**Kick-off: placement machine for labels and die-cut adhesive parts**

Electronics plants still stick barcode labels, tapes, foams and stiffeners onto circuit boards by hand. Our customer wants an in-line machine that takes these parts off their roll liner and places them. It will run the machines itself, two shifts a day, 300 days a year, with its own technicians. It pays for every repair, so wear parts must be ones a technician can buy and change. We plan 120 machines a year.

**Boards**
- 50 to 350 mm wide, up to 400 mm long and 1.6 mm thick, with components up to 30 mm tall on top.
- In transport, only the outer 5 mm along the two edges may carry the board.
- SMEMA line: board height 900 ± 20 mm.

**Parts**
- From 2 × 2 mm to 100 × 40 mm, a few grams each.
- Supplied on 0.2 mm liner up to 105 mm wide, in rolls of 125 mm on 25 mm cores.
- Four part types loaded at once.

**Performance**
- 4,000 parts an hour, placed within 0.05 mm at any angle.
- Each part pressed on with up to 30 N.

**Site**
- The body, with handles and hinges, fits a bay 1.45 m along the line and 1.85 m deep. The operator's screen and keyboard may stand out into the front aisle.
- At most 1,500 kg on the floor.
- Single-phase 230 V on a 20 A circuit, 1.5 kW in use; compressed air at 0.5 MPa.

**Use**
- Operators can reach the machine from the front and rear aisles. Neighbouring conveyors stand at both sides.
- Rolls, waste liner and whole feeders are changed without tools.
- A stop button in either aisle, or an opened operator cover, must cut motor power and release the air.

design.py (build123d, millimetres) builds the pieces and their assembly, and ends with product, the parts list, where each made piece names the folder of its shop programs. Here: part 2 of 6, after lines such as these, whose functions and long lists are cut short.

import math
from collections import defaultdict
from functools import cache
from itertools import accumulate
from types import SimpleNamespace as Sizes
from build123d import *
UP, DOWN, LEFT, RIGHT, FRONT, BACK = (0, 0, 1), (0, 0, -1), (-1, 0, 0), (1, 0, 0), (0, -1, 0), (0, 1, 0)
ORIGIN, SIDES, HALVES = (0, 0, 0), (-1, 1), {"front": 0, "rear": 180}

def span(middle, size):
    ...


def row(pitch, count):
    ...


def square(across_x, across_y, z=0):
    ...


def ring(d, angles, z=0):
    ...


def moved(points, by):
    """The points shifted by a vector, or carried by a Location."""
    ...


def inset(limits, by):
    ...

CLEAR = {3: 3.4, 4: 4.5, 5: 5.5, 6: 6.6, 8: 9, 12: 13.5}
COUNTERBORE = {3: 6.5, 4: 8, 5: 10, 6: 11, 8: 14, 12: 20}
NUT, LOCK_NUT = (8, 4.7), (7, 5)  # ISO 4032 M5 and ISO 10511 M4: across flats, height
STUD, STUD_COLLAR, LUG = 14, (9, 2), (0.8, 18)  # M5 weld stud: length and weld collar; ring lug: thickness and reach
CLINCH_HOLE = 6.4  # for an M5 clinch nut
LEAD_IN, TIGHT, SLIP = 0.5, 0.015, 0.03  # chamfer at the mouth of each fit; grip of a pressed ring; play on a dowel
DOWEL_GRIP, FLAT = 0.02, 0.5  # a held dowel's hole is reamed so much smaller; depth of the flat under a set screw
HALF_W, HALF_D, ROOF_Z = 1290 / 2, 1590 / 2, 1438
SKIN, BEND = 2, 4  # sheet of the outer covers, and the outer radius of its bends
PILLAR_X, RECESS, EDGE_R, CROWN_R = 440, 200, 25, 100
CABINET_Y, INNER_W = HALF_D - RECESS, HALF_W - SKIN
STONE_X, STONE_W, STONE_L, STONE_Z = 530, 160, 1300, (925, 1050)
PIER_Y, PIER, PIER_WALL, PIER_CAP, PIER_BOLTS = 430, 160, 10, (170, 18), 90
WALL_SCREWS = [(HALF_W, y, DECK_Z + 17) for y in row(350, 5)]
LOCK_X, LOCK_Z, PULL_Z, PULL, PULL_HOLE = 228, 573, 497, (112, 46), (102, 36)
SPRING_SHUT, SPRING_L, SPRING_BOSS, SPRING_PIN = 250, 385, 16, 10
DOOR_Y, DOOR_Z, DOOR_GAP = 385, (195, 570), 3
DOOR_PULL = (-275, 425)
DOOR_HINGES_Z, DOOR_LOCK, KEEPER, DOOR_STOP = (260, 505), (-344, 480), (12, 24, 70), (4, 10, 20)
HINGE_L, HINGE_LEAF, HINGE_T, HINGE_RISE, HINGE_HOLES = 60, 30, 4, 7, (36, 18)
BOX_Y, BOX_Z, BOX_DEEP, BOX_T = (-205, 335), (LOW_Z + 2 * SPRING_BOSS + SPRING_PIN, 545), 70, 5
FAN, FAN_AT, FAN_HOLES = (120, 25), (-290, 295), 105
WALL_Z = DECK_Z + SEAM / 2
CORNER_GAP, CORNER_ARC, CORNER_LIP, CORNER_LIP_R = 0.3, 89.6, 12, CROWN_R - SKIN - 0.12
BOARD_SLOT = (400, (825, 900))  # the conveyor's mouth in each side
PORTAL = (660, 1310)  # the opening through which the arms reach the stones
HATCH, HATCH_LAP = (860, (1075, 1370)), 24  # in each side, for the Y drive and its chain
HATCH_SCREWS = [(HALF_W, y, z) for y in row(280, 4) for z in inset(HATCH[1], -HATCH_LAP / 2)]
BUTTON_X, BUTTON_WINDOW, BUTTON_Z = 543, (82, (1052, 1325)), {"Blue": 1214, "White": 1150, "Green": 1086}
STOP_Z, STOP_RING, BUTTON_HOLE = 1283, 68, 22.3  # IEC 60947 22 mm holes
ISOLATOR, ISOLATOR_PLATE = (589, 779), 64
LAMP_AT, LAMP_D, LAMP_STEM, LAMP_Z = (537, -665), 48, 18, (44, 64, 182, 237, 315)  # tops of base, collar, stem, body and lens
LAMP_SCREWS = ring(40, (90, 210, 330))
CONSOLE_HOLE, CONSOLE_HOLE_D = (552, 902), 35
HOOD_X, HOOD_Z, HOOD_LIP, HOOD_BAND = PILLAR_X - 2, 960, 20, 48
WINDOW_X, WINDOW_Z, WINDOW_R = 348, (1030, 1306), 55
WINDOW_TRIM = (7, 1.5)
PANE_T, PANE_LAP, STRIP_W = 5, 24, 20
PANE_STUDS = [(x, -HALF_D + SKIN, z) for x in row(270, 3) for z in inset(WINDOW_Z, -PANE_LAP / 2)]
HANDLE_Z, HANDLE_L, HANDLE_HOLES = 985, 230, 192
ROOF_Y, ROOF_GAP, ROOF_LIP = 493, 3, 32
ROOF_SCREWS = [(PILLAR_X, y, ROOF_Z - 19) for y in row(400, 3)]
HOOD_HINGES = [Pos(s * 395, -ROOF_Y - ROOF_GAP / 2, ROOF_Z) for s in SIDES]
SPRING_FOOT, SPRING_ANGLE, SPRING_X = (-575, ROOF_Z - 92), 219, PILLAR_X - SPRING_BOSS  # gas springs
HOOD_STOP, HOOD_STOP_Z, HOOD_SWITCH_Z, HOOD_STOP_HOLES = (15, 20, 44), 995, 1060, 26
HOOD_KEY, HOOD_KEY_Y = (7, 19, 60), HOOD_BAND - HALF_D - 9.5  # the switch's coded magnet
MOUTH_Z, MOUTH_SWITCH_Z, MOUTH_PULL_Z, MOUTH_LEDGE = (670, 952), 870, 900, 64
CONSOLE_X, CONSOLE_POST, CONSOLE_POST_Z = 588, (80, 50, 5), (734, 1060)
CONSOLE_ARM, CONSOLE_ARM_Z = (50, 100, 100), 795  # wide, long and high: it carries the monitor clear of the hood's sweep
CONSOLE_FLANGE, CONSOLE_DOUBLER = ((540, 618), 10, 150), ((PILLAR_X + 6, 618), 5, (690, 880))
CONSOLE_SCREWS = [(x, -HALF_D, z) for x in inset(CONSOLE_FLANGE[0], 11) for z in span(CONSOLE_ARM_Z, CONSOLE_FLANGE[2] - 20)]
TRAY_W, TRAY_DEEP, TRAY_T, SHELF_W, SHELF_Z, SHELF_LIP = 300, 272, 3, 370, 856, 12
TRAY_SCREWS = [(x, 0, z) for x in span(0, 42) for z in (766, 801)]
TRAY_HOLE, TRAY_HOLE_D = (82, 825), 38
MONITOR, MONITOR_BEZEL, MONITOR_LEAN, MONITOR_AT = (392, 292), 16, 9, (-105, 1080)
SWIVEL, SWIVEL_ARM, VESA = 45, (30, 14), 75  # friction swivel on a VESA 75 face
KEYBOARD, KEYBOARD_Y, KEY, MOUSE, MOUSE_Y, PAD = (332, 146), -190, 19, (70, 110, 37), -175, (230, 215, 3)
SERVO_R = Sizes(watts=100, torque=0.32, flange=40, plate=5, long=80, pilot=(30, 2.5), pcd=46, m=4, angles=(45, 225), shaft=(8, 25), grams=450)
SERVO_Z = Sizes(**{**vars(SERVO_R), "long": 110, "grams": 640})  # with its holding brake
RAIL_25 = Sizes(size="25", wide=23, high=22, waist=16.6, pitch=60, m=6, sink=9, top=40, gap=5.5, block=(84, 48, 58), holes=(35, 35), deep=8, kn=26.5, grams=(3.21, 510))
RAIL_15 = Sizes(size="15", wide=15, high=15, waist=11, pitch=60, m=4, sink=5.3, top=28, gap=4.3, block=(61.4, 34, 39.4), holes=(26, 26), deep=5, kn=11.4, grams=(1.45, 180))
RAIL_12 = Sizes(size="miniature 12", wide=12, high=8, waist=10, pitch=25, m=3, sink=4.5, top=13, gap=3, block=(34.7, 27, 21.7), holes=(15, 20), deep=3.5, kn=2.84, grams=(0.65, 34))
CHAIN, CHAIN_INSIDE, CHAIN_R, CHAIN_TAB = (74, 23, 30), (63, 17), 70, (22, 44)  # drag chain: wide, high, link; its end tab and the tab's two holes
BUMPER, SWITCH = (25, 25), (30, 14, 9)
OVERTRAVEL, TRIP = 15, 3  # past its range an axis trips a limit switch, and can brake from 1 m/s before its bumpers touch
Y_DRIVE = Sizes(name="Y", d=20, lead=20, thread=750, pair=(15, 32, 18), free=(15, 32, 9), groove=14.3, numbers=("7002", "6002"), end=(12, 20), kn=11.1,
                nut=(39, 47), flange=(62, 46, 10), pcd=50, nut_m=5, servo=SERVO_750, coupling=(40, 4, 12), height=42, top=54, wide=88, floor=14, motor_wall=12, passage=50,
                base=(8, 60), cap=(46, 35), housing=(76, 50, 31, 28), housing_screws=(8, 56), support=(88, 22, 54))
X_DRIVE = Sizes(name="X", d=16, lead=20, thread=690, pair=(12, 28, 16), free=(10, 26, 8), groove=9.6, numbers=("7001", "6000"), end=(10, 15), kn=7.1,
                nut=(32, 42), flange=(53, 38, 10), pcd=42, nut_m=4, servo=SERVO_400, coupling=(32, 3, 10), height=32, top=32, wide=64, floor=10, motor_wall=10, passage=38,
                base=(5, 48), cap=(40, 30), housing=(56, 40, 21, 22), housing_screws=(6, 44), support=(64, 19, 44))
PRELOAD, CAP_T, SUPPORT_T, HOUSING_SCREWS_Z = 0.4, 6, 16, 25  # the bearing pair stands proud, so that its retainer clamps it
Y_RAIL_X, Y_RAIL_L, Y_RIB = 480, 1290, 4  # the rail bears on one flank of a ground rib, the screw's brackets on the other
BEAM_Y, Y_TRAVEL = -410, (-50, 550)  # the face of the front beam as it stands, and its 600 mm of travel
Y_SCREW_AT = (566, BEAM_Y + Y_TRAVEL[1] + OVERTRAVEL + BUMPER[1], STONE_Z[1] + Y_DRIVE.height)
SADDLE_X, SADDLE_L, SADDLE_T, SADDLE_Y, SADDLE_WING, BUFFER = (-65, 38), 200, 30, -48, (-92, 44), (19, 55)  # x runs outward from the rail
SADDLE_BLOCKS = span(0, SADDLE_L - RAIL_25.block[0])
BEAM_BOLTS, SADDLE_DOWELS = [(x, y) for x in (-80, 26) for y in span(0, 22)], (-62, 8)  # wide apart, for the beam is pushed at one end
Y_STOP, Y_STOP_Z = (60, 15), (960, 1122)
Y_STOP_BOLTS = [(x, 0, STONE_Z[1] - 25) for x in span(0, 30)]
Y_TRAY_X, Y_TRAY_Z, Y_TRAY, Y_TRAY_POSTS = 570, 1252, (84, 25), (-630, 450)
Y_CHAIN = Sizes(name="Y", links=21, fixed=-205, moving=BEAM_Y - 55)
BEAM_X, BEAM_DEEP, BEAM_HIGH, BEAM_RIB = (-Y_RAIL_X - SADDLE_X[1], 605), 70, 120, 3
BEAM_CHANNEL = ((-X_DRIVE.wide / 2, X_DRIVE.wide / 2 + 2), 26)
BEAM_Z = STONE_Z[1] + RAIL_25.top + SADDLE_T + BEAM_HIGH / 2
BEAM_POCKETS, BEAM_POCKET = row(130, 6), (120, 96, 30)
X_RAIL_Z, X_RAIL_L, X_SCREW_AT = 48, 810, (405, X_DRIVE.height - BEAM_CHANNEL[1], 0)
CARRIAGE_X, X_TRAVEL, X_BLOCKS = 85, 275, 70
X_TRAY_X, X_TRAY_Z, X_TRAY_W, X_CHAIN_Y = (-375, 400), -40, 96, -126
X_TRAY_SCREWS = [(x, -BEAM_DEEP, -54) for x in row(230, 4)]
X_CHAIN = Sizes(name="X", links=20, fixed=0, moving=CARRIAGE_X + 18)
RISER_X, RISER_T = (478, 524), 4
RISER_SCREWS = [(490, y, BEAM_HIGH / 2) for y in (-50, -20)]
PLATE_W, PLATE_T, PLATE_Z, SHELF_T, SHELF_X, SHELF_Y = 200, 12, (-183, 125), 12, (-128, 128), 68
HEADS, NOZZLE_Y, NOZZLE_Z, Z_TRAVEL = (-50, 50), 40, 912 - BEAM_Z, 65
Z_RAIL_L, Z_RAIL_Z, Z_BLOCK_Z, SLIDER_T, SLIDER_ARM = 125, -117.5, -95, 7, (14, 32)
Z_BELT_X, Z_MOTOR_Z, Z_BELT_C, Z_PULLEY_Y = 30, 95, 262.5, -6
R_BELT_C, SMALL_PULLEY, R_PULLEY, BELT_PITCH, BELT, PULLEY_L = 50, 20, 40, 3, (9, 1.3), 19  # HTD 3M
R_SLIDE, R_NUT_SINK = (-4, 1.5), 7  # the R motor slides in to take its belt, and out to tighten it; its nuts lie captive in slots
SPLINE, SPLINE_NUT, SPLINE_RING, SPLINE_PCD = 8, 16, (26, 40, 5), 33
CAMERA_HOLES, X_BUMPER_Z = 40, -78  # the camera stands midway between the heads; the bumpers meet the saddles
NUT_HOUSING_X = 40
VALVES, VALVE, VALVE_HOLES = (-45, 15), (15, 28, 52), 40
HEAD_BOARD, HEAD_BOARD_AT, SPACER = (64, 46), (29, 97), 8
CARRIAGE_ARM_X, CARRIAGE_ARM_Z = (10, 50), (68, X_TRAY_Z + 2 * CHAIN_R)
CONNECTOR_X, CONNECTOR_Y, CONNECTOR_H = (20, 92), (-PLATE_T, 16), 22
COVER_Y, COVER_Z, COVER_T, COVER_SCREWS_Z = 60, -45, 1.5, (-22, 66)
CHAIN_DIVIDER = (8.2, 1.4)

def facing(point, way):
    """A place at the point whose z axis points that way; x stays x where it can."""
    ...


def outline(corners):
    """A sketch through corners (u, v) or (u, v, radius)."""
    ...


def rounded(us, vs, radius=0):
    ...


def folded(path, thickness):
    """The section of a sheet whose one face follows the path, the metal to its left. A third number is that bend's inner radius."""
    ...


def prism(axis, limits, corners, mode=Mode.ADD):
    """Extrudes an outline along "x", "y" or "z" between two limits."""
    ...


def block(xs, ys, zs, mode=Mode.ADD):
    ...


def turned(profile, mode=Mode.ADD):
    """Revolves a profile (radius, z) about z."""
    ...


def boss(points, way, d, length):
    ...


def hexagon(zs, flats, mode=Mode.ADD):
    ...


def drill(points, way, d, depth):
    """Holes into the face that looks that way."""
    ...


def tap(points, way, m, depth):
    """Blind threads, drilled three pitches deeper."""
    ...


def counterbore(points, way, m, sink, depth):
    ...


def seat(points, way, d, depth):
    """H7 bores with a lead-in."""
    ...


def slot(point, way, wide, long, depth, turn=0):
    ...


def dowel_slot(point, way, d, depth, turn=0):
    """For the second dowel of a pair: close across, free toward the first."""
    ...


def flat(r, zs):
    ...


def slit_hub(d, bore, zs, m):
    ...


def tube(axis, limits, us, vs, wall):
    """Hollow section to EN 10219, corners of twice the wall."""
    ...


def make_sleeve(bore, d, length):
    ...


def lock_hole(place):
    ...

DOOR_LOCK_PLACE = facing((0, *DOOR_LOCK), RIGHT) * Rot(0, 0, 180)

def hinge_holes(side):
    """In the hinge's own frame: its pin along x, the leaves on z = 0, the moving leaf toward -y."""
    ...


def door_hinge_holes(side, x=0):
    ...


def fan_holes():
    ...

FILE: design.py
def make_side_door():
    (low, high), lip = DOOR_Z, -SKIN - KEEPER[0]
    with BuildPart() as door:
        prism("z", inset(DOOR_Z, BEND), folded([(lip, -DOOR_Y), (0, -DOOR_Y), (0, DOOR_Y), (lip, DOOR_Y)], SKIN))
        prism("y", span(0, 2 * (DOOR_Y - BEND)), folded([(lip, low), (0, low), (0, high), (lip, high)], SKIN))
        drill(door_hinge_holes(-1), RIGHT, CLINCH_HOLE, SKIN)
        drill(fan_holes(), RIGHT, CLEAR[4], SKIN)
        lock_hole(DOOR_LOCK_PLACE)
        prism("x", (-SKIN, 0), rounded(span(DOOR_PULL[0], PULL_HOLE[0]), span(DOOR_PULL[1], PULL_HOLE[1]), 3), Mode.SUBTRACT)
        with BuildSketch(Plane.YZ):  # air slots
            with Locations(FAN_AT), GridLocations(1, 10, 1, 9):
                SlotOverall(FAN_HOLES - 15, 5)
        extrude(amount=-SKIN, mode=Mode.SUBTRACT)
    return door.part


def make_electrical_box():
    back, rim = -SKIN, -SKIN - BOX_DEEP
    with BuildPart() as box:
        prism("z", inset(BOX_Z, 2 * BOX_T), folded([(rim, BOX_Y[0]), (back, BOX_Y[0]), (back, BOX_Y[1]), (rim, BOX_Y[1])], BOX_T))
        prism("y", inset(BOX_Y, 2 * BOX_T), folded([(rim, BOX_Z[0]), (back, BOX_Z[0]), (back, BOX_Z[1]), (rim, BOX_Z[1])], BOX_T))
        drill(BOX_HOLES, LEFT, 4, BOX_T)
    return box.part


def make_hinge_fixed_leaf():
    with BuildPart() as leaf:
        prism("z", (0, HINGE_T), rounded(span(0, HINGE_L), (0, HINGE_LEAF), 0))
        for s in SIDES:
            drill([(s * HINGE_L / 2, 0, HINGE_RISE)], (s, 0, 0), 2 * HINGE_RISE + 0.6, HINGE_L / 3)
        boss([(-HINGE_L / 6, 0, HINGE_RISE)], RIGHT, 2 * HINGE_RISE - 1, HINGE_L / 3)
        boss([(-HINGE_L / 2, 0, HINGE_RISE)], RIGHT, 6, HINGE_L)
        drill(moved(hinge_holes(1), (0, 0, HINGE_T)), UP, CLEAR[5], HINGE_T)
    return leaf.part


def make_hinge_moving_leaf():
    with BuildPart() as leaf:
        block(span(0, HINGE_L), (-HINGE_LEAF, 0), (0, HINGE_T))
        boss([(-HINGE_L / 2, 0, HINGE_RISE)], RIGHT, 2 * HINGE_RISE - 1, HINGE_L)
        block(span(0, HINGE_L / 3 + 0.4), span(0, 2 * HINGE_RISE + 0.6), (0, 2 * HINGE_RISE), Mode.SUBTRACT)
        drill([(HINGE_L / 2, 0, HINGE_RISE)], RIGHT, 6.1, HINGE_L)
        drill(moved(hinge_holes(-1), (0, 0, HINGE_T)), UP, CLEAR[5], HINGE_T)
    return leaf.part


# ---------------------------------------------------------------- upper walls
def pillar_skin():
    """The right front pillar, with only its wall screw's hole: one blank, rolled over the crown and round the outer edge, its top seam welded."""
    edge_x, crown_y, crown_z = HALF_W - EDGE_R, CROWN_R - HALF_D, ROOF_Z - CROWN_R
    with BuildPart(mode=Mode.PRIVATE) as skin:
        prism("x", (PILLAR_X, edge_x), folded([(-CABINET_Y, ROOF_Z), (-HALF_D, ROOF_Z, CROWN_R - SKIN), (-HALF_D, WALL_Z)], SKIN))
        block((edge_x - 10.4, edge_x), (crown_y, -CABINET_Y), (crown_z, ROOF_Z), Mode.SUBTRACT)
        prism("z", (WALL_Z, crown_z), folded([(PILLAR_X, -HALF_D), (HALF_W, -HALF_D, EDGE_R - SKIN), (HALF_W, -CABINET_Y)], SKIN))
        prism("x", (INNER_W, HALF_W), [(EDGE_R - HALF_D, WALL_Z), (-CABINET_Y, WALL_Z), (-CABINET_Y, ROOF_Z - EDGE_R), (EDGE_R - HALF_D, ROOF_Z - EDGE_R, CROWN_R - EDGE_R)])
        prism("y", (crown_y + 0.4, -CABINET_Y), folded([(HALF_W, crown_z), (HALF_W, ROOF_Z, EDGE_R - SKIN), (edge_x - 10, ROOF_Z)], SKIN))
        drill(WALL_SCREWS[:1], RIGHT, CLEAR[6], SKIN)
    return skin.part


def lamp_holes():
    top = (*LAMP_AT, ROOF_Z)
    drill([top], UP, 14, SKIN)
    drill(moved(LAMP_SCREWS, top), UP, CLEAR[4], SKIN)


def make_lamp_pillar():
    with BuildPart() as pillar:
        add(pillar_skin())
        lamp_holes()
    return pillar.part


def make_console_pillar():
    with BuildPart() as pillar:
        add(make_lamp_pillar())
        drill(CONSOLE_SCREWS, FRONT, CLEAR[6], SKIN)
        drill([(CONSOLE_HOLE[0], -HALF_D, CONSOLE_HOLE[1])], FRONT, CONSOLE_HOLE_D, SKIN)
    return pillar.part


def make_button_pillar():
    with BuildPart() as pillar:
        mirror(pillar_skin(), Plane.YZ)
        prism("y", (-HALF_D, SKIN - HALF_D), rounded(span(-BUTTON_X, BUTTON_WINDOW[0]), BUTTON_WINDOW[1], 6), Mode.SUBTRACT)
    return pillar.part


def make_isolator_pillar():
    with BuildPart() as pillar:
        add(make_button_pillar())
        drill([(-ISOLATOR[0], -HALF_D, ISOLATOR[1])], FRONT, BUTTON_HOLE, SKIN)
    return pillar.part


def make_button_plate():
    with BuildPart() as plate:
        prism("y", (0, SKIN), rounded(span(0, BUTTON_WINDOW[0] + 24), inset(BUTTON_WINDOW[1], -12), 6))
        drill([(0, 0, z) for z in (STOP_Z, *BUTTON_Z.values())], FRONT, BUTTON_HOLE, SKIN)
    return plate.part


def make_corner_cap():
    """Closes the ball corner of a pillar, bonded under the crown by its lip; the crown's axis is z here."""
    centre, lip = CROWN_R - EDGE_R, CORNER_LIP_R
    with BuildPart() as cap:
        with BuildSketch(Plane.XZ.rotated((0, 0, -CORNER_ARC / 2))):
            with Locations((centre, 0)):
                Circle(EDGE_R)
                Circle(EDGE_R - 3, mode=Mode.SUBTRACT)
            with Locations((centre + CORNER_GAP, CORNER_GAP)):
                Rectangle(EDGE_R, EDGE_R, align=Align.MIN, mode=Mode.INTERSECT)
            add(outline(rounded((lip - 2.5, lip), (-CORNER_LIP, 3))))
        revolve(axis=Axis.Z, revolution_arc=CORNER_ARC)
    return cap.part


def make_side_wall():
    with BuildPart() as wall:
        prism("y", span(0, 2 * CABINET_Y), folded([(HALF_W, WALL_Z), (HALF_W, ROOF_Z, EDGE_R - SKIN), (PILLAR_X, ROOF_Z)], SKIN))
        prism("x", (INNER_W, HALF_W), rounded(span(0, BOARD_SLOT[0]), BOARD_SLOT[1], 8), Mode.SUBTRACT)
        drill(WALL_SCREWS[1:-1], RIGHT, CLEAR[6], SKIN)
        prism("x", (INNER_W, HALF_W), rounded(span(0, HATCH[0]), HATCH[1], 12), Mode.SUBTRACT)
        drill(HATCH_SCREWS, RIGHT, CLINCH_HOLE, SKIN)
    return wall.part


def make_side_hatch():
    with BuildPart() as hatch:
        prism("x", (HALF_W, HALF_W + SKIN), rounded(span(0, HATCH[0] + 2 * HATCH_LAP), inset(HATCH[1], -HATCH_LAP), 12))
        drill(HATCH_SCREWS, LEFT, CLEAR[6], SKIN)
    return hatch.part


def hood_stop_holes(z):
    return [(PILLAR_X, SKIN - HALF_D + HOOD_BAND + HOOD_STOP[1] / 2, z + dz) for dz in span(0, HOOD_STOP_HOLES)]


def make_portal():
    tip, top, (wide, high) = HALF_D - SKIN, ROOF_Z - SKIN, PORTAL
    half = [(wide, high, 30), (wide, WALL_Z), (tip, WALL_Z), (tip, top, CROWN_R - SKIN)]
    with BuildPart() as portal:
        prism("x", (PILLAR_X, PILLAR_X + SKIN), half + [(-c[0], *c[1:]) for c in half[::-1]])
        drill(ROOF_SCREWS, LEFT, CLINCH_HOLE, SKIN)
        drill([(x, s * y, z) for s in SIDES for x, y, z in hood_stop_holes(HOOD_STOP_Z)], LEFT, CLINCH_HOLE, SKIN)
        drill(hood_stop_holes(HOOD_SWITCH_Z) + hood_stop_holes(MOUTH_SWITCH_Z), LEFT, CLINCH_HOLE, SKIN)
    return portal.part


def make_roof():
    low = ROOF_Z - ROOF_LIP
    with BuildPart() as roof:
        prism("y", span(0, 2 * (ROOF_Y - BEND)), folded([(PILLAR_X, low), (PILLAR_X, ROOF_Z), (-PILLAR_X, ROOF_Z), (-PILLAR_X, low)], SKIN))
        prism("x", span(0, 2 * (PILLAR_X - BEND)), folded([(ROOF_Y, low), (ROOF_Y, ROOF_Z), (-ROOF_Y, ROOF_Z), (-ROOF_Y, low)], SKIN))
        for a in HALVES.values():
            drill(moved(ROOF_SCREWS, Rot(0, 0, a)), moved([RIGHT], Rot(0, 0, a))[0], CLEAR[6], SKIN)
            drill([p for h in HOOD_HINGES for p in moved(hinge_holes(1), Rot(0, 0, a) * h)], UP, CLINCH_HOLE, SKIN)
    return roof.part


# ---------------------------------------------------------------- hood
def make_hood():
    with BuildPart() as hood:
        prism("x", span(0, 2 * HOOD_X), folded([(-ROOF_Y - ROOF_GAP, ROOF_Z), (-HALF_D, ROOF_Z, CROWN_R - SKIN), (-HALF_D, HOOD_Z), (HOOD_LIP - HALF_D, HOOD_Z)], SKIN))
        prism("y", (-HALF_D, SKIN - HALF_D), rounded(span(0, 2 * WINDOW_X), WINDOW_Z, WINDOW_R), Mode.SUBTRACT)
        drill([(x, -HALF_D, HANDLE_Z) for x in span(0, HANDLE_HOLES)], FRONT, CLEAR[5], SKIN)
        drill([p for h in HOOD_HINGES for p in moved(hinge_holes(-1), h)], UP, CLINCH_HOLE, SKIN)
    return hood.part


def make_hood_cheek():
    front, top, back, low = SKIN - HALF_D, ROOF_Z - SKIN, -ROOF_Y - 15, HOOD_Z + SKIN
    with BuildPart() as cheek:
        prism("x", span(0, SKIN), [(front, low, BEND), (front + HOOD_BAND, low), (front + HOOD_BAND, top - HOOD_BAND, CROWN_R / 2),
                                   (back, top - HOOD_BAND, 10), (back, top), (front, top, CROWN_R - SKIN)])
    return cheek.part


def make_window():
    inner = SKIN - HALF_D
    with BuildPart() as pane:
        prism("y", (inner, inner + PANE_T), rounded(span(0, 2 * (WINDOW_X + PANE_LAP)), inset(WINDOW_Z, -PANE_LAP), 15))
        drill(PANE_STUDS, FRONT, 12, PANE_T)  # wide, so that the pane can grow
    return pane.part


def make_window_trim():
    wide, thick = WINDOW_TRIM
    with BuildPart() as trim:
        for grow, mode in ((wide, Mode.ADD), (0, Mode.SUBTRACT)):
            prism("y", (-HALF_D - thick, -HALF_D), rounded(span(0, 2 * (WINDOW_X + grow)), inset(WINDOW_Z, -grow), WINDOW_R + grow), mode)
    return trim.part


def make_window_strip():
    with BuildPart() as strip:
        prism("y", (0, SKIN), rounded(span(0, 2 * WINDOW_X), span(0, STRIP_W), 4))
        drill([(x, 0, 0) for x, _, _ in PANE_STUDS[::2]], FRONT, CLEAR[5], SKIN)
    return strip.part


def make_hood_handle():
    pad, bow = 38, HANDLE_L / 2 - 30
    with BuildPart() as handle:
        for s in SIDES:
            prism("y", (-9, 0), rounded(span(s * (HANDLE_L - pad) / 2, pad), span(0, 22), 10))
        fillet(handle.edges().group_by(Axis.Y)[0], 3)
        with BuildLine() as path:
            FilletPolyline((-bow - 6, -4.5), (-bow + 8, -32), (bow - 8, -32), (bow + 6, -4.5), radius=14)
        with BuildSketch(Plane(path.line @ 0, x_dir=UP, z_dir=path.line % 0)):
            Ellipse(7.5, 5)
        sweep()
        drill([(x, 0, 0) for x in span(0, HANDLE_HOLES)], BACK, 5, 7)
    return handle.part


def spring_boss(length):
    with BuildPart(mode=Mode.PRIVATE) as part:
        turned([(3, 0), (9, 0), (9, length - LEAD_IN), (9 - LEAD_IN, length), (3, length)])
    return part.part


def make_hood_boss():
    return spring_boss(HOOD_X - SKIN - SPRING_X)


def make_spring_boss():
    return spring_boss(SPRING_BOSS)


def spring_top(foot, angle):
    return foot[0] + SPRING_SHUT * math.cos(math.radians(angle)), foot[1] + SPRING_SHUT * math.sin(math.radians(angle))


SPRING_TOP = spring_top(SPRING_FOOT, SPRING_ANGLE)


def spring_swing(pin, foot, top, past_centre=False):
    """The angle about a hinge's pin at which the gas spring is right out."""
    a, b = math.dist(pin, foot), math.dist(pin, top)
    shut, opened = (math.degrees(math.acos((a * a + b * b - c * c) / (2 * a * b))) for c in (SPRING_SHUT, SPRING_L))
    return round(opened + shut if past_centre else opened - shut, 1)


def spring_eye(x, way):
    prism("z", span(0, SPRING_PIN - 0.4), rounded((x - 8, x + 20) if way > 0 else (x - 20, x + 8), span(0, 16), 7))
    drill([(x, 0, SPRING_PIN / 2)], UP, 8.1, SPRING_PIN)


def make_gas_spring_tube():
    with BuildPart() as part:
        boss([(19, 0, 0)], RIGHT, 18, 193)
        spring_eye(0, 1)
        drill([(212, 0, 0)], RIGHT, 8.2, 20)
        drill([(192, 0, 0)], RIGHT, 15.2, 168)
    return part.part


def make_gas_spring_rod():
    piston = 192 - (SPRING_L - SPRING_SHUT)
    with BuildPart() as rod:
        boss([(piston, 0, 0)], RIGHT, 8, SPRING_SHUT - piston - 19)
        boss([(piston, 0, 0)], LEFT, 15, 10)
        spring_eye(SPRING_SHUT, -1)
    return rod.part


def make_hood_stop():
    deep, wide, high = HOOD_STOP
    with BuildPart() as stop:
        block((-deep, 0), span(0, wide), span(0, high))
        drill([(0, 0, z) for z in span(0, HOOD_STOP_HOLES)], RIGHT, CLEAR[5], deep)
    return stop.part


def make_hood_switch():
    deep, wide, high = HOOD_STOP
    with BuildPart() as switch:
        prism("x", (-deep, 0), rounded((2 - wide / 2, wide / 2), span(0, high + 16), 3))
        drill([(0, 0, z) for z in span(0, HOOD_STOP_HOLES)], RIGHT, CLEAR[5], deep)
    return switch.part


def make_hood_key():
    thick, wide, high = HOOD_KEY
    studs = [(0, 0, z) for z in span(0, HOOD_STOP_HOLES)]
    with BuildPart() as key:
        prism("x", (-thick, 0), rounded(span(0, wide), span(0, high), 3))
        counterbore(studs, RIGHT, 5, STUD_COLLAR[1] + 0.3, thick)
    return key.part


# ---------------------------------------------------------------- buttons and lamps
def make_button_bezel():
    with BuildPart() as bezel:
        turned([(0, -13), (11, -13), (11, 0), (17, 0), (17, 4), (14.5, 10), (11, 10), (11, 4), (0, 4)])
    return bezel.part


def make_button_cap():
    with BuildPart() as cap:
        turned([(0, 4), (10.9, 4), (10.9, 11, 1.5), (0, 11)])
    return cap.part


def make_stop_mushroom():
    with BuildPart() as head:
        turned([(0, 4), (10.9, 4), (10.9, 19), (17, 19, 1), (17, 33, 8), (0, 33)])
    return head.part


def make_stop_guard():
    with BuildPart() as guard:
        turned([(0, -13), (11, -13), (11, 0), (STOP_RING / 2 - 4, 0), (STOP_RING / 2, 20), (STOP_RING / 2 - 5, 20), (STOP_RING / 2 - 9, 4), (14.5, 4), (14.5, 12), (11, 12), (11, 4), (0, 4)])
    return guard.part


def make_contact_block():
    with BuildPart() as contacts:
        boss([(0, 0, -SKIN)], DOWN, 29, 14)
        block(span(0, 29), span(0, 38), (-47, -16))
        drill([(0, 0, -SKIN)], UP, 22, 13)
    return contacts.part


def make_isolator_plate():
    with BuildPart() as plate:
        prism("z", (0, 9), rounded(span(0, ISOLATOR_PLATE), span(0, ISOLATOR_PLATE), 3))
        boss([ORIGIN], DOWN, 22, 13)
        block(span(0, 6), span(0, 6), (-13, 9), Mode.SUBTRACT)
    return plate.part


def make_isolator_knob():
    with BuildPart() as knob:
        turned([(0, 9), (26, 9), (24, 20), (0, 20)])
        prism("z", (20, 36), rounded(span(0, 16), span(0, 44), 7))
        fillet(knob.edges().group_by(Axis.Z)[-1], 3)
        block(span(0, 6), span(0, 6), (-13, 9))
        boss([(0, 0, -13)], DOWN, 12, 1.5)
    return knob.part


def make_isolator_contacts():
    with BuildPart() as contacts:
        boss([(0, 0, -SKIN)], DOWN, 30, 14)
        prism("z", (-62, -16), rounded(span(0, 46), span(0, 52), 5))
        drill([(0, 0, -SKIN)], UP, 22, 13)
    return contacts.part


def make_lamp_base():
    base, collar = LAMP_Z[:2]
    with BuildPart() as foot:
        turned([(5, -4), (6.8, -4), (6.8, 0), (28, 0), (27, base, 16), (LAMP_STEM / 2, base), (LAMP_STEM / 2, 10), (5, 10)])
        drill(LAMP_SCREWS, DOWN, 4, 10)
    return foot.part


def make_lamp_stem():
    base, collar, stem, body, _ = LAMP_Z
    r = LAMP_STEM / 2
    with BuildPart() as pole:
        turned([(6, 10), (r, 10), (r, base), (12.5, base), (12, collar), (r, collar), (r, stem), (LAMP_D / 2, stem, 6), (LAMP_D / 2, body), (0, body), (0, stem + 20), (6, stem + 20)])
    return pole.part


def make_lamp_lens():
    body, top = LAMP_Z[3:]
    with BuildPart() as lens:
        turned([(0, body), (LAMP_D / 2, body), (LAMP_D / 2, top, 12), (0, top)])
    return lens.part


# ---------------------------------------------------------------- console, about the middle of its post's front face
SWIVEL_SCREWS = [(CONSOLE_POST[0] / 2, y, CONSOLE_POST_Z[1] - 14) for y in span(CONSOLE_POST[1] / 2, 20)]
MONITOR_PLACE = Pos(0, *MONITOR_AT) * Rot(-MONITOR_LEAN, 0, 0)  # from the swivel's axis to the middle of the monitor's back
VESA_HOLES = [(x, 0, z) for x, z, _ in square(VESA, VESA)]


def make_console_post():
    wide, deep, wall = CONSOLE_POST
    with BuildPart() as post:
        tube("z", CONSOLE_POST_Z, span(0, wide), (0, deep), wall)
        drill(TRAY_SCREWS, FRONT, 5, wall)
        drill(SWIVEL_SCREWS, RIGHT, CLEAR[5], wall)
    return post.part


def make_console_arm():
    wide, long, high = CONSOLE_ARM
    with BuildPart() as arm:
        tube("y", (CONSOLE_POST[1], CONSOLE_POST[1] + long), span(0, wide), span(CONSOLE_ARM_Z, high), CONSOLE_POST[2])
    return arm.part


def make_console_flange():
    xs, thick, high = CONSOLE_FLANGE
    with BuildPart() as flange:
        prism("y", (-HALF_D - thick, -HALF_D), rounded(xs, span(CONSOLE_ARM_Z, high), 6))
        drill(CONSOLE_SCREWS, BACK, 6, thick)
        drill([(CONSOLE_X, -HALF_D, CONSOLE_ARM_Z)], BACK, 12, thick)  # vents the arm
    return flange.part


def make_console_doubler():
    """Spreads the console's weight over the pillar's skin, from inside."""
    xs, thick, zs = CONSOLE_DOUBLER
    with BuildPart() as doubler:
        prism("y", (SKIN - HALF_D, SKIN + thick - HALF_D), rounded(xs, zs, 6))
        drill(moved(CONSOLE_SCREWS, (0, SKIN, 0)), FRONT, CLEAR[6], thick)
    return doubler.part


def make_mouse_tray():
    low, high, x = CONSOLE_POST_Z[0], SHELF_Z - SKIN, TRAY_W / 2
    with BuildPart() as tray:
        prism("y", (-TRAY_DEEP, -2 * TRAY_T), folded([(-x, high), (-x, low), (x, low), (x, high)], TRAY_T))
        prism("x", span(0, TRAY_W - 4 * TRAY_T), folded([(-TRAY_DEEP, low), (0, low), (0, high)], TRAY_T))
        drill(TRAY_SCREWS, BACK, CLEAR[5], TRAY_T)
        drill([(TRAY_HOLE[0], 0, TRAY_HOLE[1])], BACK, TRAY_HOLE_D, TRAY_T)
    return tray.part


def make_keyboard_shelf():
    low, x, front = SHELF_Z - SHELF_LIP, SHELF_W / 2, -TRAY_DEEP - BEND - 1
    with BuildPart() as shelf:
        prism("y", (front + BEND, 0), folded([(x, low), (x, SHELF_Z), (-x, SHELF_Z), (-x, low)], SKIN))
        prism("x", span(0, SHELF_W - 2 * BEND), folded([(0, SHELF_Z), (front, SHELF_Z), (front, low)], SKIN))
    return shelf.part


def make_swivel_base():
    wide, deep, wall = CONSOLE_POST
    top, side = CONSOLE_POST_Z[1], SWIVEL_ARM[0] / 2 + 3
    with BuildPart() as base:
        prism("z", (top, top + 6), rounded(span(0, wide), (-deep / 2, deep / 2 - 1), 2 * wall))
        prism("z", (top - 26, top), rounded((wall + 0.3 - wide / 2, wide / 2 - wall), span(0, deep - 2 * wall - 0.6), wall + 1))
        boss([(0, 0, top + 6)], UP, 14, SWIVEL_ARM[1])
        boss([(-side, -18, top + 6), *moved([(side, -12, top + 6)], Rot(0, 0, SWIVEL))], UP, 6, 8)  # stop pins
        drill(moved(SWIVEL_SCREWS, (-wall, -deep / 2, 0)), RIGHT, 5, 12)
    return base.part


def make_swivel_arm():
    low, (wide, high) = CONSOLE_POST_Z[1] + 6, SWIVEL_ARM
    with BuildPart() as arm:
        prism("z", (low, low + high), [(-wide / 2, MONITOR_AT[0] + 1), (wide / 2, MONITOR_AT[0] + 1), (wide / 2, wide / 2, 14.9), (-wide / 2, wide / 2, 14.9)])
        drill([(0, 0, low + high)], UP, 14.1, high)
        with Locations(MONITOR_PLACE * Pos(0, 2.5, 0)):
            Box(VESA + 15, 5, VESA + 15)
        drill(moved(VESA_HOLES, MONITOR_PLACE), tuple(-Plane(MONITOR_PLACE).y_dir), CLEAR[4], 5)
    return arm.part


def make_monitor():
    wide, high = MONITOR
    with BuildPart() as case:
        prism("y", (-48, -22), rounded(span(0, wide), span(0, high), 10))
        fillet(case.edges().group_by(Axis.Y)[0], 3)
        prism("y", (-22, 0), rounded(span(0, wide - 110), span(0, high - 100), 25))
        block(span(0, wide - 2 * MONITOR_BEZEL), (-48, -43), span(3, high - 2 * MONITOR_BEZEL - 6), Mode.SUBTRACT)
        drill(VESA_HOLES, BACK, 4, 9)
    return case.part


def make_monitor_screen():
    with BuildPart() as screen:
        block(span(0, MONITOR[0] - 2 * MONITOR_BEZEL - 3), (-45, -43), span(3, MONITOR[1] - 2 * MONITOR_BEZEL - 9))
    return screen.part


KEYBOARD_TOP = Pos(0, 0, 15) * Rot(7, 0, 0)


def make_keyboard():
    with BuildPart() as case:
        prism("z", (0, 30), rounded(span(0, KEYBOARD[0]), span(0, KEYBOARD[1]), 6))
        split(bisect_by=Plane(KEYBOARD_TOP), keep=Keep.BOTTOM)
    return case.part


def make_keyboard_keys():
    with BuildPart() as keys:
        with Locations(KEYBOARD_TOP):
            Box(16 * KEY + 4, 6 * KEY + 14, 1, align=(Align.CENTER, Align.CENTER, Align.MIN))
            with Locations(*[(x + (KEY / 2 if k % 2 else 0), y, 3) for k, y in enumerate(row(KEY + 2, 6)) for x in row(KEY, 16)[:16 - k % 2] if k or abs(x) > 3 * KEY]):
                Box(KEY - 4, KEY - 3, 4)
            with Locations((0, row(KEY + 2, 6)[0], 3)):  # space bar
                Box(6 * KEY - 4, KEY - 3, 4)
    return keys.part


def make_mouse():
    wide, long, high = MOUSE
    with BuildPart() as mouse:
        for z, size in ((0, 0.94), (0.2, 1), (0.5, 0.94), (0.78, 0.72), (0.94, 0.42), (1, 0.1)):
            with BuildSketch(Plane.XY.offset(z * high)):
                Ellipse(size * wide / 2, size * long / 2)
        loft()
    return mouse.part


def make_mouse_pad():
    with BuildPart() as pad:
        prism("z", (0, PAD[2]), rounded(span(0, PAD[0]), span(0, PAD[1]), 6))
    return pad.part


# ---------------------------------------------------------------- rails, servos and chains
def rail_section(r, play=0):
    w, n, h = r.wide / 2 + play, r.waist / 2 + play, r.high
    half = [(w, -play), (w, 0.45 * h), (n, 0.58 * h), (n, 0.68 * h), (w, 0.8 * h), (w, h + play)]
    return half + [(-u, v) for u, v in half[::-1]]


def rail_holes(r, length, z=0):
    return [(x, 0, z) for x in row(r.pitch, int((length - r.wide) // r.pitch) + 1)]


def make_rail(r, length):
    with BuildPart() as rail:
        prism("x", span(0, length), rail_section(r))
        counterbore(rail_holes(r, length, r.high), UP, r.m, r.sink, r.high)
    return rail.part


def make_rail_block(r):
    long, wide, steel = r.block
    with BuildPart() as part:
        block(span(0, steel), span(0, wide), (r.gap, r.top))
        block(span(0, long), span(0, wide - 1), (r.gap, r.top - 1))  # end caps with their wipers
        prism("x", span(0, long), rail_section(r, 0.04), Mode.SUBTRACT)
        drill(square(*r.holes, r.top), UP, r.m, r.deep)
    return part.part


def servo_socket(s):
    return 0, s.flange / 2 + 9, 16 - s.long


def make_servo(s):
    side, holes = span(0, s.flange), ring(s.pcd, (45, 135, 225, 315), -s.plate)
    with BuildPart() as case:
        prism("z", (-s.plate, 0), rounded(side, side, s.flange / 14))
        prism("z", (25 - s.long, -s.plate), rounded(side, side, s.flange / 4))
        prism("z", (-s.long, 25 - s.long), rounded(inset(side, 1.5), inset(side, 1.5), s.flange / 3))  # encoder
        drill(holes, UP, COUNTERBORE[s.m], s.long)
        boss([ORIGIN], UP, *s.pilot)
        block(span(0, 16), (s.flange / 2 - 2, servo_socket(s)[1]), span(servo_socket(s)[2], 22))  # keyed socket for power, brake and encoder
        drill(ring(s.pcd, s.angles), UP, CLEAR[s.m], s.plate)
        drill([(0, 0, s.pilot[1])], UP, s.shaft[0] + 0.1, s.pilot[1] + 20)
    return case.part


def make_servo_rotor(s):
    d, long = s.shaft
    with BuildPart() as shaft:
        turned([(0, -19.9), (d / 2, -19.9), (d / 2, long - LEAD_IN), (d / 2 - LEAD_IN, long), (0, long)])
        if d <= SERVO_R.shaft[0]:
            flat(d / 2, (5, long))
    return shaft.part


def make_chain_end():
    """A drag chain's end bracket with its first link, which never enters the bend; the chain goes on toward -x."""
    (wide, high, link), (inside, clear) = CHAIN, CHAIN_INSIDE
    with BuildPart() as end:
        prism("y", span(0, wide), [(0, 0), (0, high), (-link, high, high / 2 - 1), (-link, 0, high / 2 - 1)])
        block((-link, 0), span(0, inside), span(high / 2, clear), Mode.SUBTRACT)
        block((-link, -link / 2), span(0, inside), (0, high), Mode.SUBTRACT)
        block((-link / 2, 0), span(*CHAIN_DIVIDER), (0, high))
        block((0, CHAIN_TAB[0]), span(0, wide), (0, 2))
        drill(chain_holes(0, 2), UP, CLEAR[4], 2)
    return end.part


def chain_holes(end, z):
    return [(end + 12, y, z) for y in span(0, CHAIN_TAB[1])]


def make_bumper():
    d, long = BUMPER
    with BuildPart() as bumper:
        turned([(0, -10), (3, -10), (3, 0), (d / 2, 0), (d / 2, long, 3), (0, long)])
    return bumper.part


def make_arm_buffer():
    """The stand-off that carries a bumper ahead of the heads, toward the other arm."""
    flats, long = BUFFER
    with BuildPart() as buffer:
        hexagon((0, long), flats)
        boss([ORIGIN], DOWN, 6, 12)
        tap([(0, 0, long)], UP, 6, 12)
    return buffer.part


def make_home_switch():
    long, wide, high = SWITCH
    with BuildPart() as switch:
        block(span(0, wide), (-8, long - 8), (0, high))
        counterbore([(0, 0, high)], UP, 3, 4, high)
    return switch.part


# ---------------------------------------------------------------- screw drives
def journal_end(s):
    return -s.pair[2] - 13


def motor_face(s):
    return journal_end(s) - s.end[1] - 2 - s.servo.shaft[1]


def bearing_wall(s):
    return -s.pair[2] - 6


def bracket_holes(s, y):
    return [(x, y, z) for x in span(0, s.base[1]) for z in (bearing_wall(s) - 9, motor_face(s) + s.motor_wall + 9)]


def support_holes(s, y):
    return [(x, y, s.thread + s.free[2] / 2) for x in span(0, s.support[2])]


def limit_switches(s, nut_range):
    """Under the screw, each with its sensing spot, 15 from its hole, just past one end of the nut housing's way."""
    near, far = min(nut_range) - TRIP - 15, max(nut_range) + s.housing[1] + TRIP + 15
    return [facing((0, -s.height, near), BACK) * Rot(0, 0, 180), facing((0, -s.height, far), BACK)]


def nut_holes(s, z):
    return ring(s.pcd, (30, 150, 210, 330), z)


def housing_holes(s):
    return [(x, s.housing[3], HOUSING_SCREWS_Z) for x in span(0, s.housing_screws[1])]


def make_ball_screw(s):
    r, j, e, k, low, clip = s.d / 2, s.pair[0] / 2, s.end[0] / 2, s.free[0] / 2, journal_end(s), s.thread + s.free[2]
    with BuildPart() as screw:
        turned([(0, low - s.end[1]), (e - LEAD_IN, low - s.end[1]), (e, low - s.end[1] + LEAD_IN), (e, low), (j, low), (j, 0), (r, 0), (r, s.thread), (k, s.thread),
                (k, clip), (s.groove / 2, clip), (s.groove / 2, clip + 1.1), (k, clip + 1.1), (k, clip + 3.5), (k - LEAD_IN, clip + 4), (0, clip + 4)])
    return screw.part


def make_ball_nut(s):
    d, flats, thick = s.flange
    with BuildPart() as nut:
        boss([ORIGIN], DOWN, d, thick)
        block(span(0, d), span(0, flats), (-thick, 0), Mode.INTERSECT)
        boss([ORIGIN], UP, s.nut[0], s.nut[1] - thick)
        drill(nut_holes(s, 0), UP, CLEAR[s.nut_m], thick)
        Hole(s.d / 2 + 0.04)
    return nut.part


def race(sizes):
    """The diameter of the inner ring's shoulder."""
    return sizes[0] + 0.32 * (sizes[1] - sizes[0])


def raceway(sizes, play):
    r, balls, wide = race(sizes) / 2 + play, 0.08 * (sizes[1] - sizes[0]), sizes[2]
    return [(r, wide), (r, 0.7 * wide + play / 2), (r + balls, 0.7 * wide + play / 2), (r + balls, 0.3 * wide - play / 2), (r, 0.3 * wide - play / 2), (r, 0)]


def make_inner_ring(sizes):
    with BuildPart() as inner:
        turned([(sizes[0] / 2, 0), (sizes[0] / 2, sizes[2]), *raceway(sizes, 0)])
    return inner.part


def make_outer_ring(sizes):
    with BuildPart() as outer:
        turned([(sizes[1] / 2, 0), (sizes[1] / 2, sizes[2]), *raceway(sizes, 0.04)])
    return outer.part


def make_lock_ring(s):
    with BuildPart() as nut:
        boss([ORIGIN], DOWN, race(s.pair) - 0.6, 7)
        hexagon((-12, -7), s.pair[0] + 7)
        Hole(s.pair[0] / 2)
    return nut.part


def make_circlip(s):
    with BuildPart() as clip:
        add(make_sleeve(s.groove, s.free[0] + 4, 1))
        block(span(0, 2), (0, s.free[0]), (0, 1), Mode.SUBTRACT)
    return clip.part


def coupling_hubs(s):
    """The bore and the two ends of each hub: on the motor, on the screw."""
    low, top, long = motor_face(s) + s.motor_wall + 2, journal_end(s) - 1, 3 * s.coupling[1] + 1
    return [(s.servo.shaft[0], (low, low + long)), (s.end[0], (top - long, top))]


def make_coupling(s):
    (d, m, _), hubs, middle = s.coupling, coupling_hubs(s), journal_end(s) - s.end[1] - 1
    (motor, (low, near)), (screw, (far, top)) = hubs
    with BuildPart() as coupling:
        boss([(0, 0, near)], UP, d - 4, far - near)  # the disc pack
        boss([(0, 0, low), (0, 0, far)], UP, d, near - low)
        drill([(0, 0, top)], UP, screw, top - middle)
        drill([(0, 0, low)], DOWN, motor, middle - low)
        for z in (near + 0.5, far - 0.5):  # these cuts free half of each hub
            block((0, d / 2), span(0, d), span(z, 1), Mode.SUBTRACT)
        for bore, zs in hubs:
            slit_hub(d, bore, zs, m)
    return coupling.part


def motor_bracket(s):
    face, low, servo = motor_face(s), -s.height, s.servo
    with BuildPart(mode=Mode.PRIVATE) as bracket:
        block(span(0, s.wide), (low, s.top), (face, -PRELOAD))
        block(span(0, s.wide), (low + s.floor, s.top), (face + s.motor_wall, bearing_wall(s)), Mode.SUBTRACT)
        seat([(0, 0, -PRELOAD)], UP, s.pair[1], s.pair[2] - PRELOAD)
        drill([ORIGIN], UP, s.pair[1] - 4, -bearing_wall(s))
        tap(square(s.cap[1], s.cap[1], -PRELOAD), UP, 4, 10)
        seat([(0, 0, face)], DOWN, servo.pilot[0], servo.pilot[1] + 1)
        drill([(0, 0, face)], DOWN, s.passage, s.motor_wall)
        drill(ring(servo.pcd, servo.angles, face), DOWN, servo.m, s.motor_wall)
        drill(bracket_holes(s, low), FRONT, CLEAR[s.base[0]], s.floor)
    return bracket.part

def retainer(s):
    with BuildPart(mode=Mode.PRIVATE) as cap:
        prism("z", (0, CAP_T), rounded(span(0, s.cap[0]), span(0, s.cap[0]), 5))
        drill([(0, 0, CAP_T)], UP, s.pair[1] - 5, CAP_T)
        drill(square(s.cap[1], s.cap[1], CAP_T), UP, CLEAR[4], CAP_T)
    return cap.part


def end_support(s):
    wide, top, _ = s.support
    middle, waist, foot = s.thread + s.free[2] / 2, s.free[1] / 2 + 3.5, 12 - s.height
    half = [(wide / 2, -s.height), (wide / 2, foot), (waist, foot, 0), (waist, top, 8)]
    with BuildPart(mode=Mode.PRIVATE) as support:
        prism("z", span(middle, SUPPORT_T), half + [(-c[0], *c[1:]) for c in half[::-1]])
        seat([(0, 0, middle - SUPPORT_T / 2)], DOWN, s.free[1], SUPPORT_T)
        drill(support_holes(s, foot), BACK, CLEAR[5], 12)
    return support.part


def nut_housing(s):
    wide, long, low, top = s.housing
    m = s.housing_screws[0]
    with BuildPart(mode=Mode.PRIVATE) as housing:
        prism("z", (0, long), rounded(span(0, wide), (-low, top), 2))
        seat([ORIGIN], DOWN, s.nut[0], long)
        tap(nut_holes(s, 0), DOWN, s.nut_m, 2 * s.nut_m + 3)
        tap(housing_holes(s), BACK, m, 2 * m + 4)
    return housing.part


Y_BUMPER = (0, Y_DRIVE.top - BUMPER[0] / 2 - 0.5, -PRELOAD)  # the beam meets it at the inner end


def make_y_motor_bracket():
    with BuildPart() as bracket:
        add(motor_bracket(Y_DRIVE))
        tap([Y_BUMPER], UP, 6, 12)
    return bracket.part


def make_x_motor_bracket():
    return motor_bracket(X_DRIVE)


def make_y_retainer():
    return retainer(Y_DRIVE)


def make_x_retainer():
    return retainer(X_DRIVE)


def make_y_end_support():
    return end_support(Y_DRIVE)


def make_x_end_support():
    return end_support(X_DRIVE)


def make_y_nut_housing():
    return nut_housing(Y_DRIVE)


def make_x_nut_housing():
    return nut_housing(X_DRIVE)


# ---------------------------------------------------------------- Y axis
Y_SCREW = Location(Plane(Y_SCREW_AT, x_dir=RIGHT, z_dir=FRONT))
Y_RAIL = Pos(Y_RAIL_X, 0, STONE_Z[1]) * Rot(0, 0, 90)
Y_CHAIN_PLACE = Pos(Y_TRAY_X, 0, Y_TRAY_Z + SKIN) * Rot(0, 0, 90)
STONE_BOLTS = [(STONE_X, y, STONE_Z[1]) for s in SIDES for y in span(s * PIER_Y, PIER_BOLTS)]
Y_STOPS = [Rot(0, 0, 90 + 90 * s) * Pos(-s * Y_RAIL_X, -STONE_L / 2, 0) for s in SIDES]


def y_nut(y):
    return Y_SCREW_AT[1] - BEAM_Y - y - SADDLE_Y - HOUSING_SCREWS_Z


Y_SWITCHES = limit_switches(Y_DRIVE, [y_nut(y) for y in Y_TRAVEL])
STONE_INSERTS = [(6, UP, moved(rail_holes(RAIL_25, Y_RAIL_L), Y_RAIL)), (5, UP, moved(support_holes(Y_DRIVE, -Y_DRIVE.height), Y_SCREW)),
                 (8, UP, moved(bracket_holes(Y_DRIVE, -Y_DRIVE.height), Y_SCREW) + [(Y_TRAY_X, y, STONE_Z[1]) for y in Y_TRAY_POSTS]),
                 (3, UP, [p for place in Y_SWITCHES for p in moved([ORIGIN], Y_SCREW * place)]),
                 *[(8, way, moved(Y_STOP_BOLTS, place)) for way, place in zip((FRONT, BACK), Y_STOPS)]]


def make_granite_beam():
    with BuildPart() as stone:
        block(span(STONE_X, STONE_W), span(0, STONE_L), STONE_Z)
        chamfer(stone.edges(), 2)
        block((Y_RAIL_X + RAIL_25.wide / 2, Y_SCREW_AT[0] - Y_DRIVE.wide / 2), span(0, Y_RAIL_L), (STONE_Z[1], STONE_Z[1] + Y_RIB))
        counterbore(moved(STONE_BOLTS, (0, 0, Y_RIB)), UP, 12, 23 + Y_RIB, STONE_Z[1] + Y_RIB - STONE_Z[0])
        for m, way, points in STONE_INSERTS:
            drill(points, way, m, 3 * m)
    return stone.part


def make_y_stop():
    wide, thick = Y_STOP
    with BuildPart() as stop:
        prism("y", (-thick, 0), rounded(span(0, wide), Y_STOP_Z, 6))
        drill(Y_STOP_BOLTS, BACK, CLEAR[8], thick)
    return stop.part


def saddle_screws(z):
    return [p for y in SADDLE_BLOCKS for p in moved(square(*RAIL_25.holes, z), (0, y, 0))]


def saddle_end(s):
    return 0, s * SADDLE_L / 2, SADDLE_T / 2


def make_saddle():
    """About the middle of its blocks; the far one is the same piece, turned round."""
    (inner, outer), (tip, wing) = SADDLE_X, SADDLE_WING
    half = [(outer, SADDLE_L / 2, 4), (inner, SADDLE_L / 2, 4), (inner, wing / 2, 8), (tip, wing / 2, 4)]
    with BuildPart() as saddle:
        prism("z", (0, SADDLE_T), half + [(x, -y, r) for x, y, r in half[::-1]])
        counterbore(saddle_screws(SADDLE_T), UP, 6, 12, SADDLE_T)
        tap([(*p, SADDLE_T) for p in BEAM_BOLTS], UP, 8, 20)
        seat([(x, 0, SADDLE_T) for x in SADDLE_DOWELS], UP, 8 - DOWEL_GRIP, 14)
        for s in SIDES:
            tap([saddle_end(s)], (0, s, 0), 6, 14)
    return saddle.part


def make_tray_post():
    high = Y_TRAY_Z - STONE_Z[1]
    with BuildPart() as post:
        turned([(0, 0), (12.5, 0), (12.5, high), (0, high)])
        tap([ORIGIN], DOWN, 8, 16)
        tap([(0, 0, high)], UP, 8, 16)
    return post.part


def make_y_chain_tray():
    wide, high = Y_TRAY
    with BuildPart() as tray:
        prism("y", inset(Y_TRAY_POSTS, -15), folded([(-wide / 2, high), (-wide / 2, 0), (wide / 2, 0), (wide / 2, high)], SKIN))
        drill([(0, y, 0) for y in Y_TRAY_POSTS], DOWN, CLEAR[8], SKIN)
        drill(moved(chain_holes(Y_CHAIN.fixed, 0), Rot(0, 0, 90)), DOWN, CLEAR[4], SKIN)
    return tray.part


# ---------------------------------------------------------------- X beam
BEAM = Pos(0, BEAM_Y, BEAM_Z)
X_SCREW = Location(Plane(X_SCREW_AT, x_dir=UP, z_dir=LEFT))
X_RAILS = [facing((0, 0, s * X_RAIL_Z), BACK) for s in SIDES]
X_CHAIN_PLACE = Pos(0, X_CHAIN_Y, X_TRAY_Z)
SADDLE_BOLTS = [(s * (Y_RAIL_X + x), SADDLE_Y + y, BEAM_HIGH / 2) for s in SIDES for x, y in BEAM_BOLTS]
NUT_BOLTS = [(x, SADDLE_Y, BEAM_HIGH / 2) for x in span(Y_SCREW_AT[0], Y_DRIVE.housing_screws[1])]
BEAM_DOWELS = [(s * (Y_RAIL_X + x), SADDLE_Y, -BEAM_HIGH / 2) for s in SIDES for x in SADDLE_DOWELS]
BOLT_SINK, RISER_TOP = 47, Y_CHAIN_PLACE.position.Z + 2 * CHAIN_R - BEAM_Z


def x_nut(x):
    return X_SCREW_AT[0] - x - NUT_HOUSING_X - HOUSING_SCREWS_Z


X_SWITCHES = limit_switches(X_DRIVE, [x_nut(s * X_TRAVEL) for s in SIDES])
SWITCH_LEADS = [moved([(s * 18, -5, 0)], X_SCREW * place)[0] for s, place in zip(SIDES, X_SWITCHES)]


def make_x_beam():
    floor = -X_DRIVE.height
    with BuildPart() as beam:
        block(BEAM_X, (-BEAM_DEEP, 0), span(0, BEAM_HIGH))
        block(BEAM_X, (0, BEAM_RIB), span(0, 2 * X_RAIL_Z - RAIL_15.wide))
        block(BEAM_X, (-BEAM_CHANNEL[1], BEAM_RIB), BEAM_CHANNEL[0], Mode.SUBTRACT)
        for x in BEAM_POCKETS:
            prism("y", (-BEAM_DEEP, BEAM_POCKET[2] - BEAM_DEEP), rounded(span(x, BEAM_POCKET[0]), span(0, BEAM_POCKET[1]), 12), Mode.SUBTRACT)
        tap([p for rail in X_RAILS for p in moved(rail_holes(RAIL_15, X_RAIL_L), rail)], BACK, 4, 9)
        tap(moved(bracket_holes(X_DRIVE, floor) + support_holes(X_DRIVE, floor), X_SCREW), BACK, 5, 9)
        tap([p for place in X_SWITCHES for p in moved([ORIGIN], X_SCREW * place)], BACK, 3, 7)
        drill(SWITCH_LEADS, BACK, 9, BEAM_DEEP)
        tap(X_TRAY_SCREWS, FRONT, 4, 10)
        counterbore(SADDLE_BOLTS + NUT_BOLTS, UP, 8, BOLT_SINK, BEAM_HIGH)
        tap(RISER_SCREWS, UP, 5, 11)
        seat(BEAM_DOWELS[-1:], DOWN, 8 + SLIP, 14)
        for point in BEAM_DOWELS[:-1]:
            dowel_slot(point, DOWN, 8, 14)
    return beam.part


def make_x_chain_tray():
    with BuildPart() as tray:
        prism("x", X_TRAY_X, folded([(-BEAM_DEEP, X_TRAY_Z - 22), (-BEAM_DEEP, X_TRAY_Z), (-BEAM_DEEP - X_TRAY_W, X_TRAY_Z)], SKIN))
        drill(X_TRAY_SCREWS, BACK, CLEAR[4], SKIN)
        drill(moved(chain_holes(X_CHAIN.fixed, 0), X_CHAIN_PLACE), UP, CLEAR[4], SKIN)
    return tray.part


def riser_chain_holes(z):
    return moved(chain_holes(Y_CHAIN.moving, 2 * CHAIN_R + z), BEAM.inverse() * Y_CHAIN_PLACE)


def make_chain_riser():
    foot, stem, low = *RISER_X, BEAM_HIGH / 2
    with BuildPart() as riser:
        prism("y", (-62, -8), folded([(foot, low), (stem, low), (stem, RISER_TOP - RISER_T), (Y_TRAY_X + CHAIN[0] / 2 + 4, RISER_TOP - RISER_T)], RISER_T))
        drill(RISER_SCREWS, DOWN, CLEAR[5], RISER_T)
        drill(riser_chain_holes(0), UP, 4, RISER_T)
    return riser.part


# ---------------------------------------------------------------- carriage and heads
CARRIAGE = Pos(CARRIAGE_X, RAIL_15.top + PLATE_T, 0)
SHELF_Z_TOP, SHELF_Z_LOW = PLATE_Z[0], PLATE_Z[0] - SHELF_T
Z_RAIL = Location(Plane((0, 0, Z_RAIL_Z), x_dir=UP, z_dir=BACK))
Z_MOTOR = facing((Z_BELT_X, -PLATE_T, Z_MOTOR_Z), BACK) * Rot(0, 0, 180)
Z_IDLER = (Z_BELT_X, 0, Z_MOTOR_Z - Z_BELT_C)
QUILL = Pos(0, NOZZLE_Y, 0)
ARM_Z = tuple(Z_BLOCK_Z + z for z in SLIDER_ARM)
X_BLOCK_SCREWS = [(x + dx, 0, z + dz) for x, z, _ in square(2 * X_BLOCKS, 2 * X_RAIL_Z) for dx, dz, _ in square(*RAIL_15.holes)]
X_NUT_SCREWS = [(NUT_HOUSING_X, 0, z) for z in span(0, X_DRIVE.housing_screws[1])]
SHELF_SCREWS = [(x, -PLATE_T / 2, SHELF_Z_TOP) for x in (-85, 5, 60)]
SHELF_DOWELS = [(x, -PLATE_T / 2, SHELF_Z_TOP) for x in (-65, 30)]
ARM_SCREWS = [(x, -PLATE_T, CARRIAGE_ARM_Z[0] + 9) for x in inset(CARRIAGE_ARM_X, 9)]
SLIDER_SCREWS = [(x, RAIL_12.top + SLIDER_T, Z_BLOCK_Z + z) for z, x, _ in square(*RAIL_12.holes)]
CONNECTOR_SCREWS = [(x, -PLATE_T / 2, PLATE_Z[1]) for x in inset(CONNECTOR_X, 5)]
UNION_SCREW = (0, NOZZLE_Y - 15, ARM_Z[1])
HEAD_CAMERA = (0, NOZZLE_Y, SHELF_Z_TOP)


def r_motor_place(side):
    """Outboard of its head."""
    return facing((side * R_BELT_C, NOZZLE_Y, SHELF_Z_TOP), DOWN) * Rot(0, 0, 180)


def x_bumper(side):
    return side * PLATE_W / 2, -PLATE_T / 2, X_BUMPER_Z


def pulley_radius(teeth):
    return teeth * BELT_PITCH / (2 * math.pi) - 0.38


BELT_BACK = Z_BELT_X - pulley_radius(SMALL_PULLEY) - BELT[1]
CLAMP_SCREWS = [(BELT_BACK, 16.5, z) for z in inset(ARM_Z, 4.5)]


def board_holes(size):
    return square(size[0] - 8, size[1] - 8)


HEAD_BOARD_PLACE = facing((HEAD_BOARD_AT[0], 0, HEAD_BOARD_AT[1]), BACK)


def valve_holes(x):
    return [(x, 0, z) for z in span(0, VALVE_HOLES)]


def cover_screws(s):
    return [(s * PLATE_W / 2, -PLATE_T / 2, z) for z in COVER_SCREWS_Z]


def make_carriage_plate():
    with BuildPart() as plate:
        block(span(0, PLATE_W), (-PLATE_T, 0), PLATE_Z)
        counterbore(X_BLOCK_SCREWS, BACK, 4, 4.4, PLATE_T)
        counterbore(X_NUT_SCREWS, BACK, 6, 6.5, PLATE_T)
        for x in HEADS:
            head = Pos(x, 0, 0)
            drill(moved(rail_holes(RAIL_12, Z_RAIL_L), head * Z_RAIL), BACK, 3, PLATE_T)
            seat(moved([ORIGIN], head * Z_MOTOR), FRONT, SERVO_Z.pilot[0], PLATE_T)
            drill(moved(ring(SERVO_Z.pcd, SERVO_Z.angles), head * Z_MOTOR), FRONT, 4, PLATE_T)
            prism("y", (-PLATE_T, 0), rounded(span(x + Z_IDLER[0], 5.6), span(Z_IDLER[2], 11), 2.79), Mode.SUBTRACT)  # the idler slides here to tighten the belt
        drill([p for x in VALVES for p in valve_holes(x)] + moved(board_holes(HEAD_BOARD), HEAD_BOARD_PLACE), BACK, 3, PLATE_T)
        drill(ARM_SCREWS, FRONT, 4, PLATE_T)
        tap(SHELF_SCREWS, DOWN, 5, 11)
        seat(SHELF_DOWELS, DOWN, 4 - DOWEL_GRIP, 11)
        tap(CONNECTOR_SCREWS, UP, 3, 6)
        for s in SIDES:
            tap(cover_screws(s), (s, 0, 0), 3, 6)
            tap([x_bumper(s)], (s, 0, 0), 6, 12)
    return plate.part


def camera_holes(z=0):
    return [(0, y, z) for y in span(0, CAMERA_HOLES)]


def make_head_shelf():
    way, (pilot, proud) = R_SLIDE[1] - R_SLIDE[0], SERVO_R.pilot
    with BuildPart() as shelf:
        prism("z", (SHELF_Z_LOW, SHELF_Z_TOP), rounded(SHELF_X, (-PLATE_T, SHELF_Y), 6))
        for s, x in zip(SIDES, HEADS):
            axis, motor = (x, NOZZLE_Y, SHELF_Z_TOP), Pos(x + s * sum(R_SLIDE) / 2, 0, 0) * r_motor_place(s)
            seat([axis], UP, SPLINE_RING[0], SHELF_T)
            drill(moved(ring(SPLINE_PCD, (45, 135, 225, 315)), axis), UP, 3, SHELF_T)
            slot(motor.position, UP, pilot + 0.1, pilot + 0.1 + way, proud + 0.5)
            slot(motor.position, UP, 24, 24 + way, SHELF_T)  # passes the pulley
            block(span(x + s * R_BELT_C, 6), (NOZZLE_Y, SHELF_Y), (SHELF_Z_LOW, SHELF_Z_LOW + R_NUT_SINK), Mode.SUBTRACT)  # for a key to its set screw
            for point in moved(ring(SERVO_R.pcd, SERVO_R.angles), motor):
                slot(point, UP, CLEAR[4], CLEAR[4] + way, SHELF_T)
                slot((*point[:2], SHELF_Z_LOW), DOWN, LOCK_NUT[0] + 0.2, LOCK_NUT[0] + 1.5 + way, R_NUT_SINK)
        drill([HEAD_CAMERA], UP, 31, SHELF_T)
        drill(moved(camera_holes(), HEAD_CAMERA), UP, CLEAR[3], SHELF_T)
        drill(SHELF_SCREWS, UP, CLEAR[5], SHELF_T)
        seat(SHELF_DOWELS[:1], UP, 4 + SLIP, SHELF_T)
        dowel_slot(SHELF_DOWELS[1], UP, 4, SHELF_T)
    return shelf.part
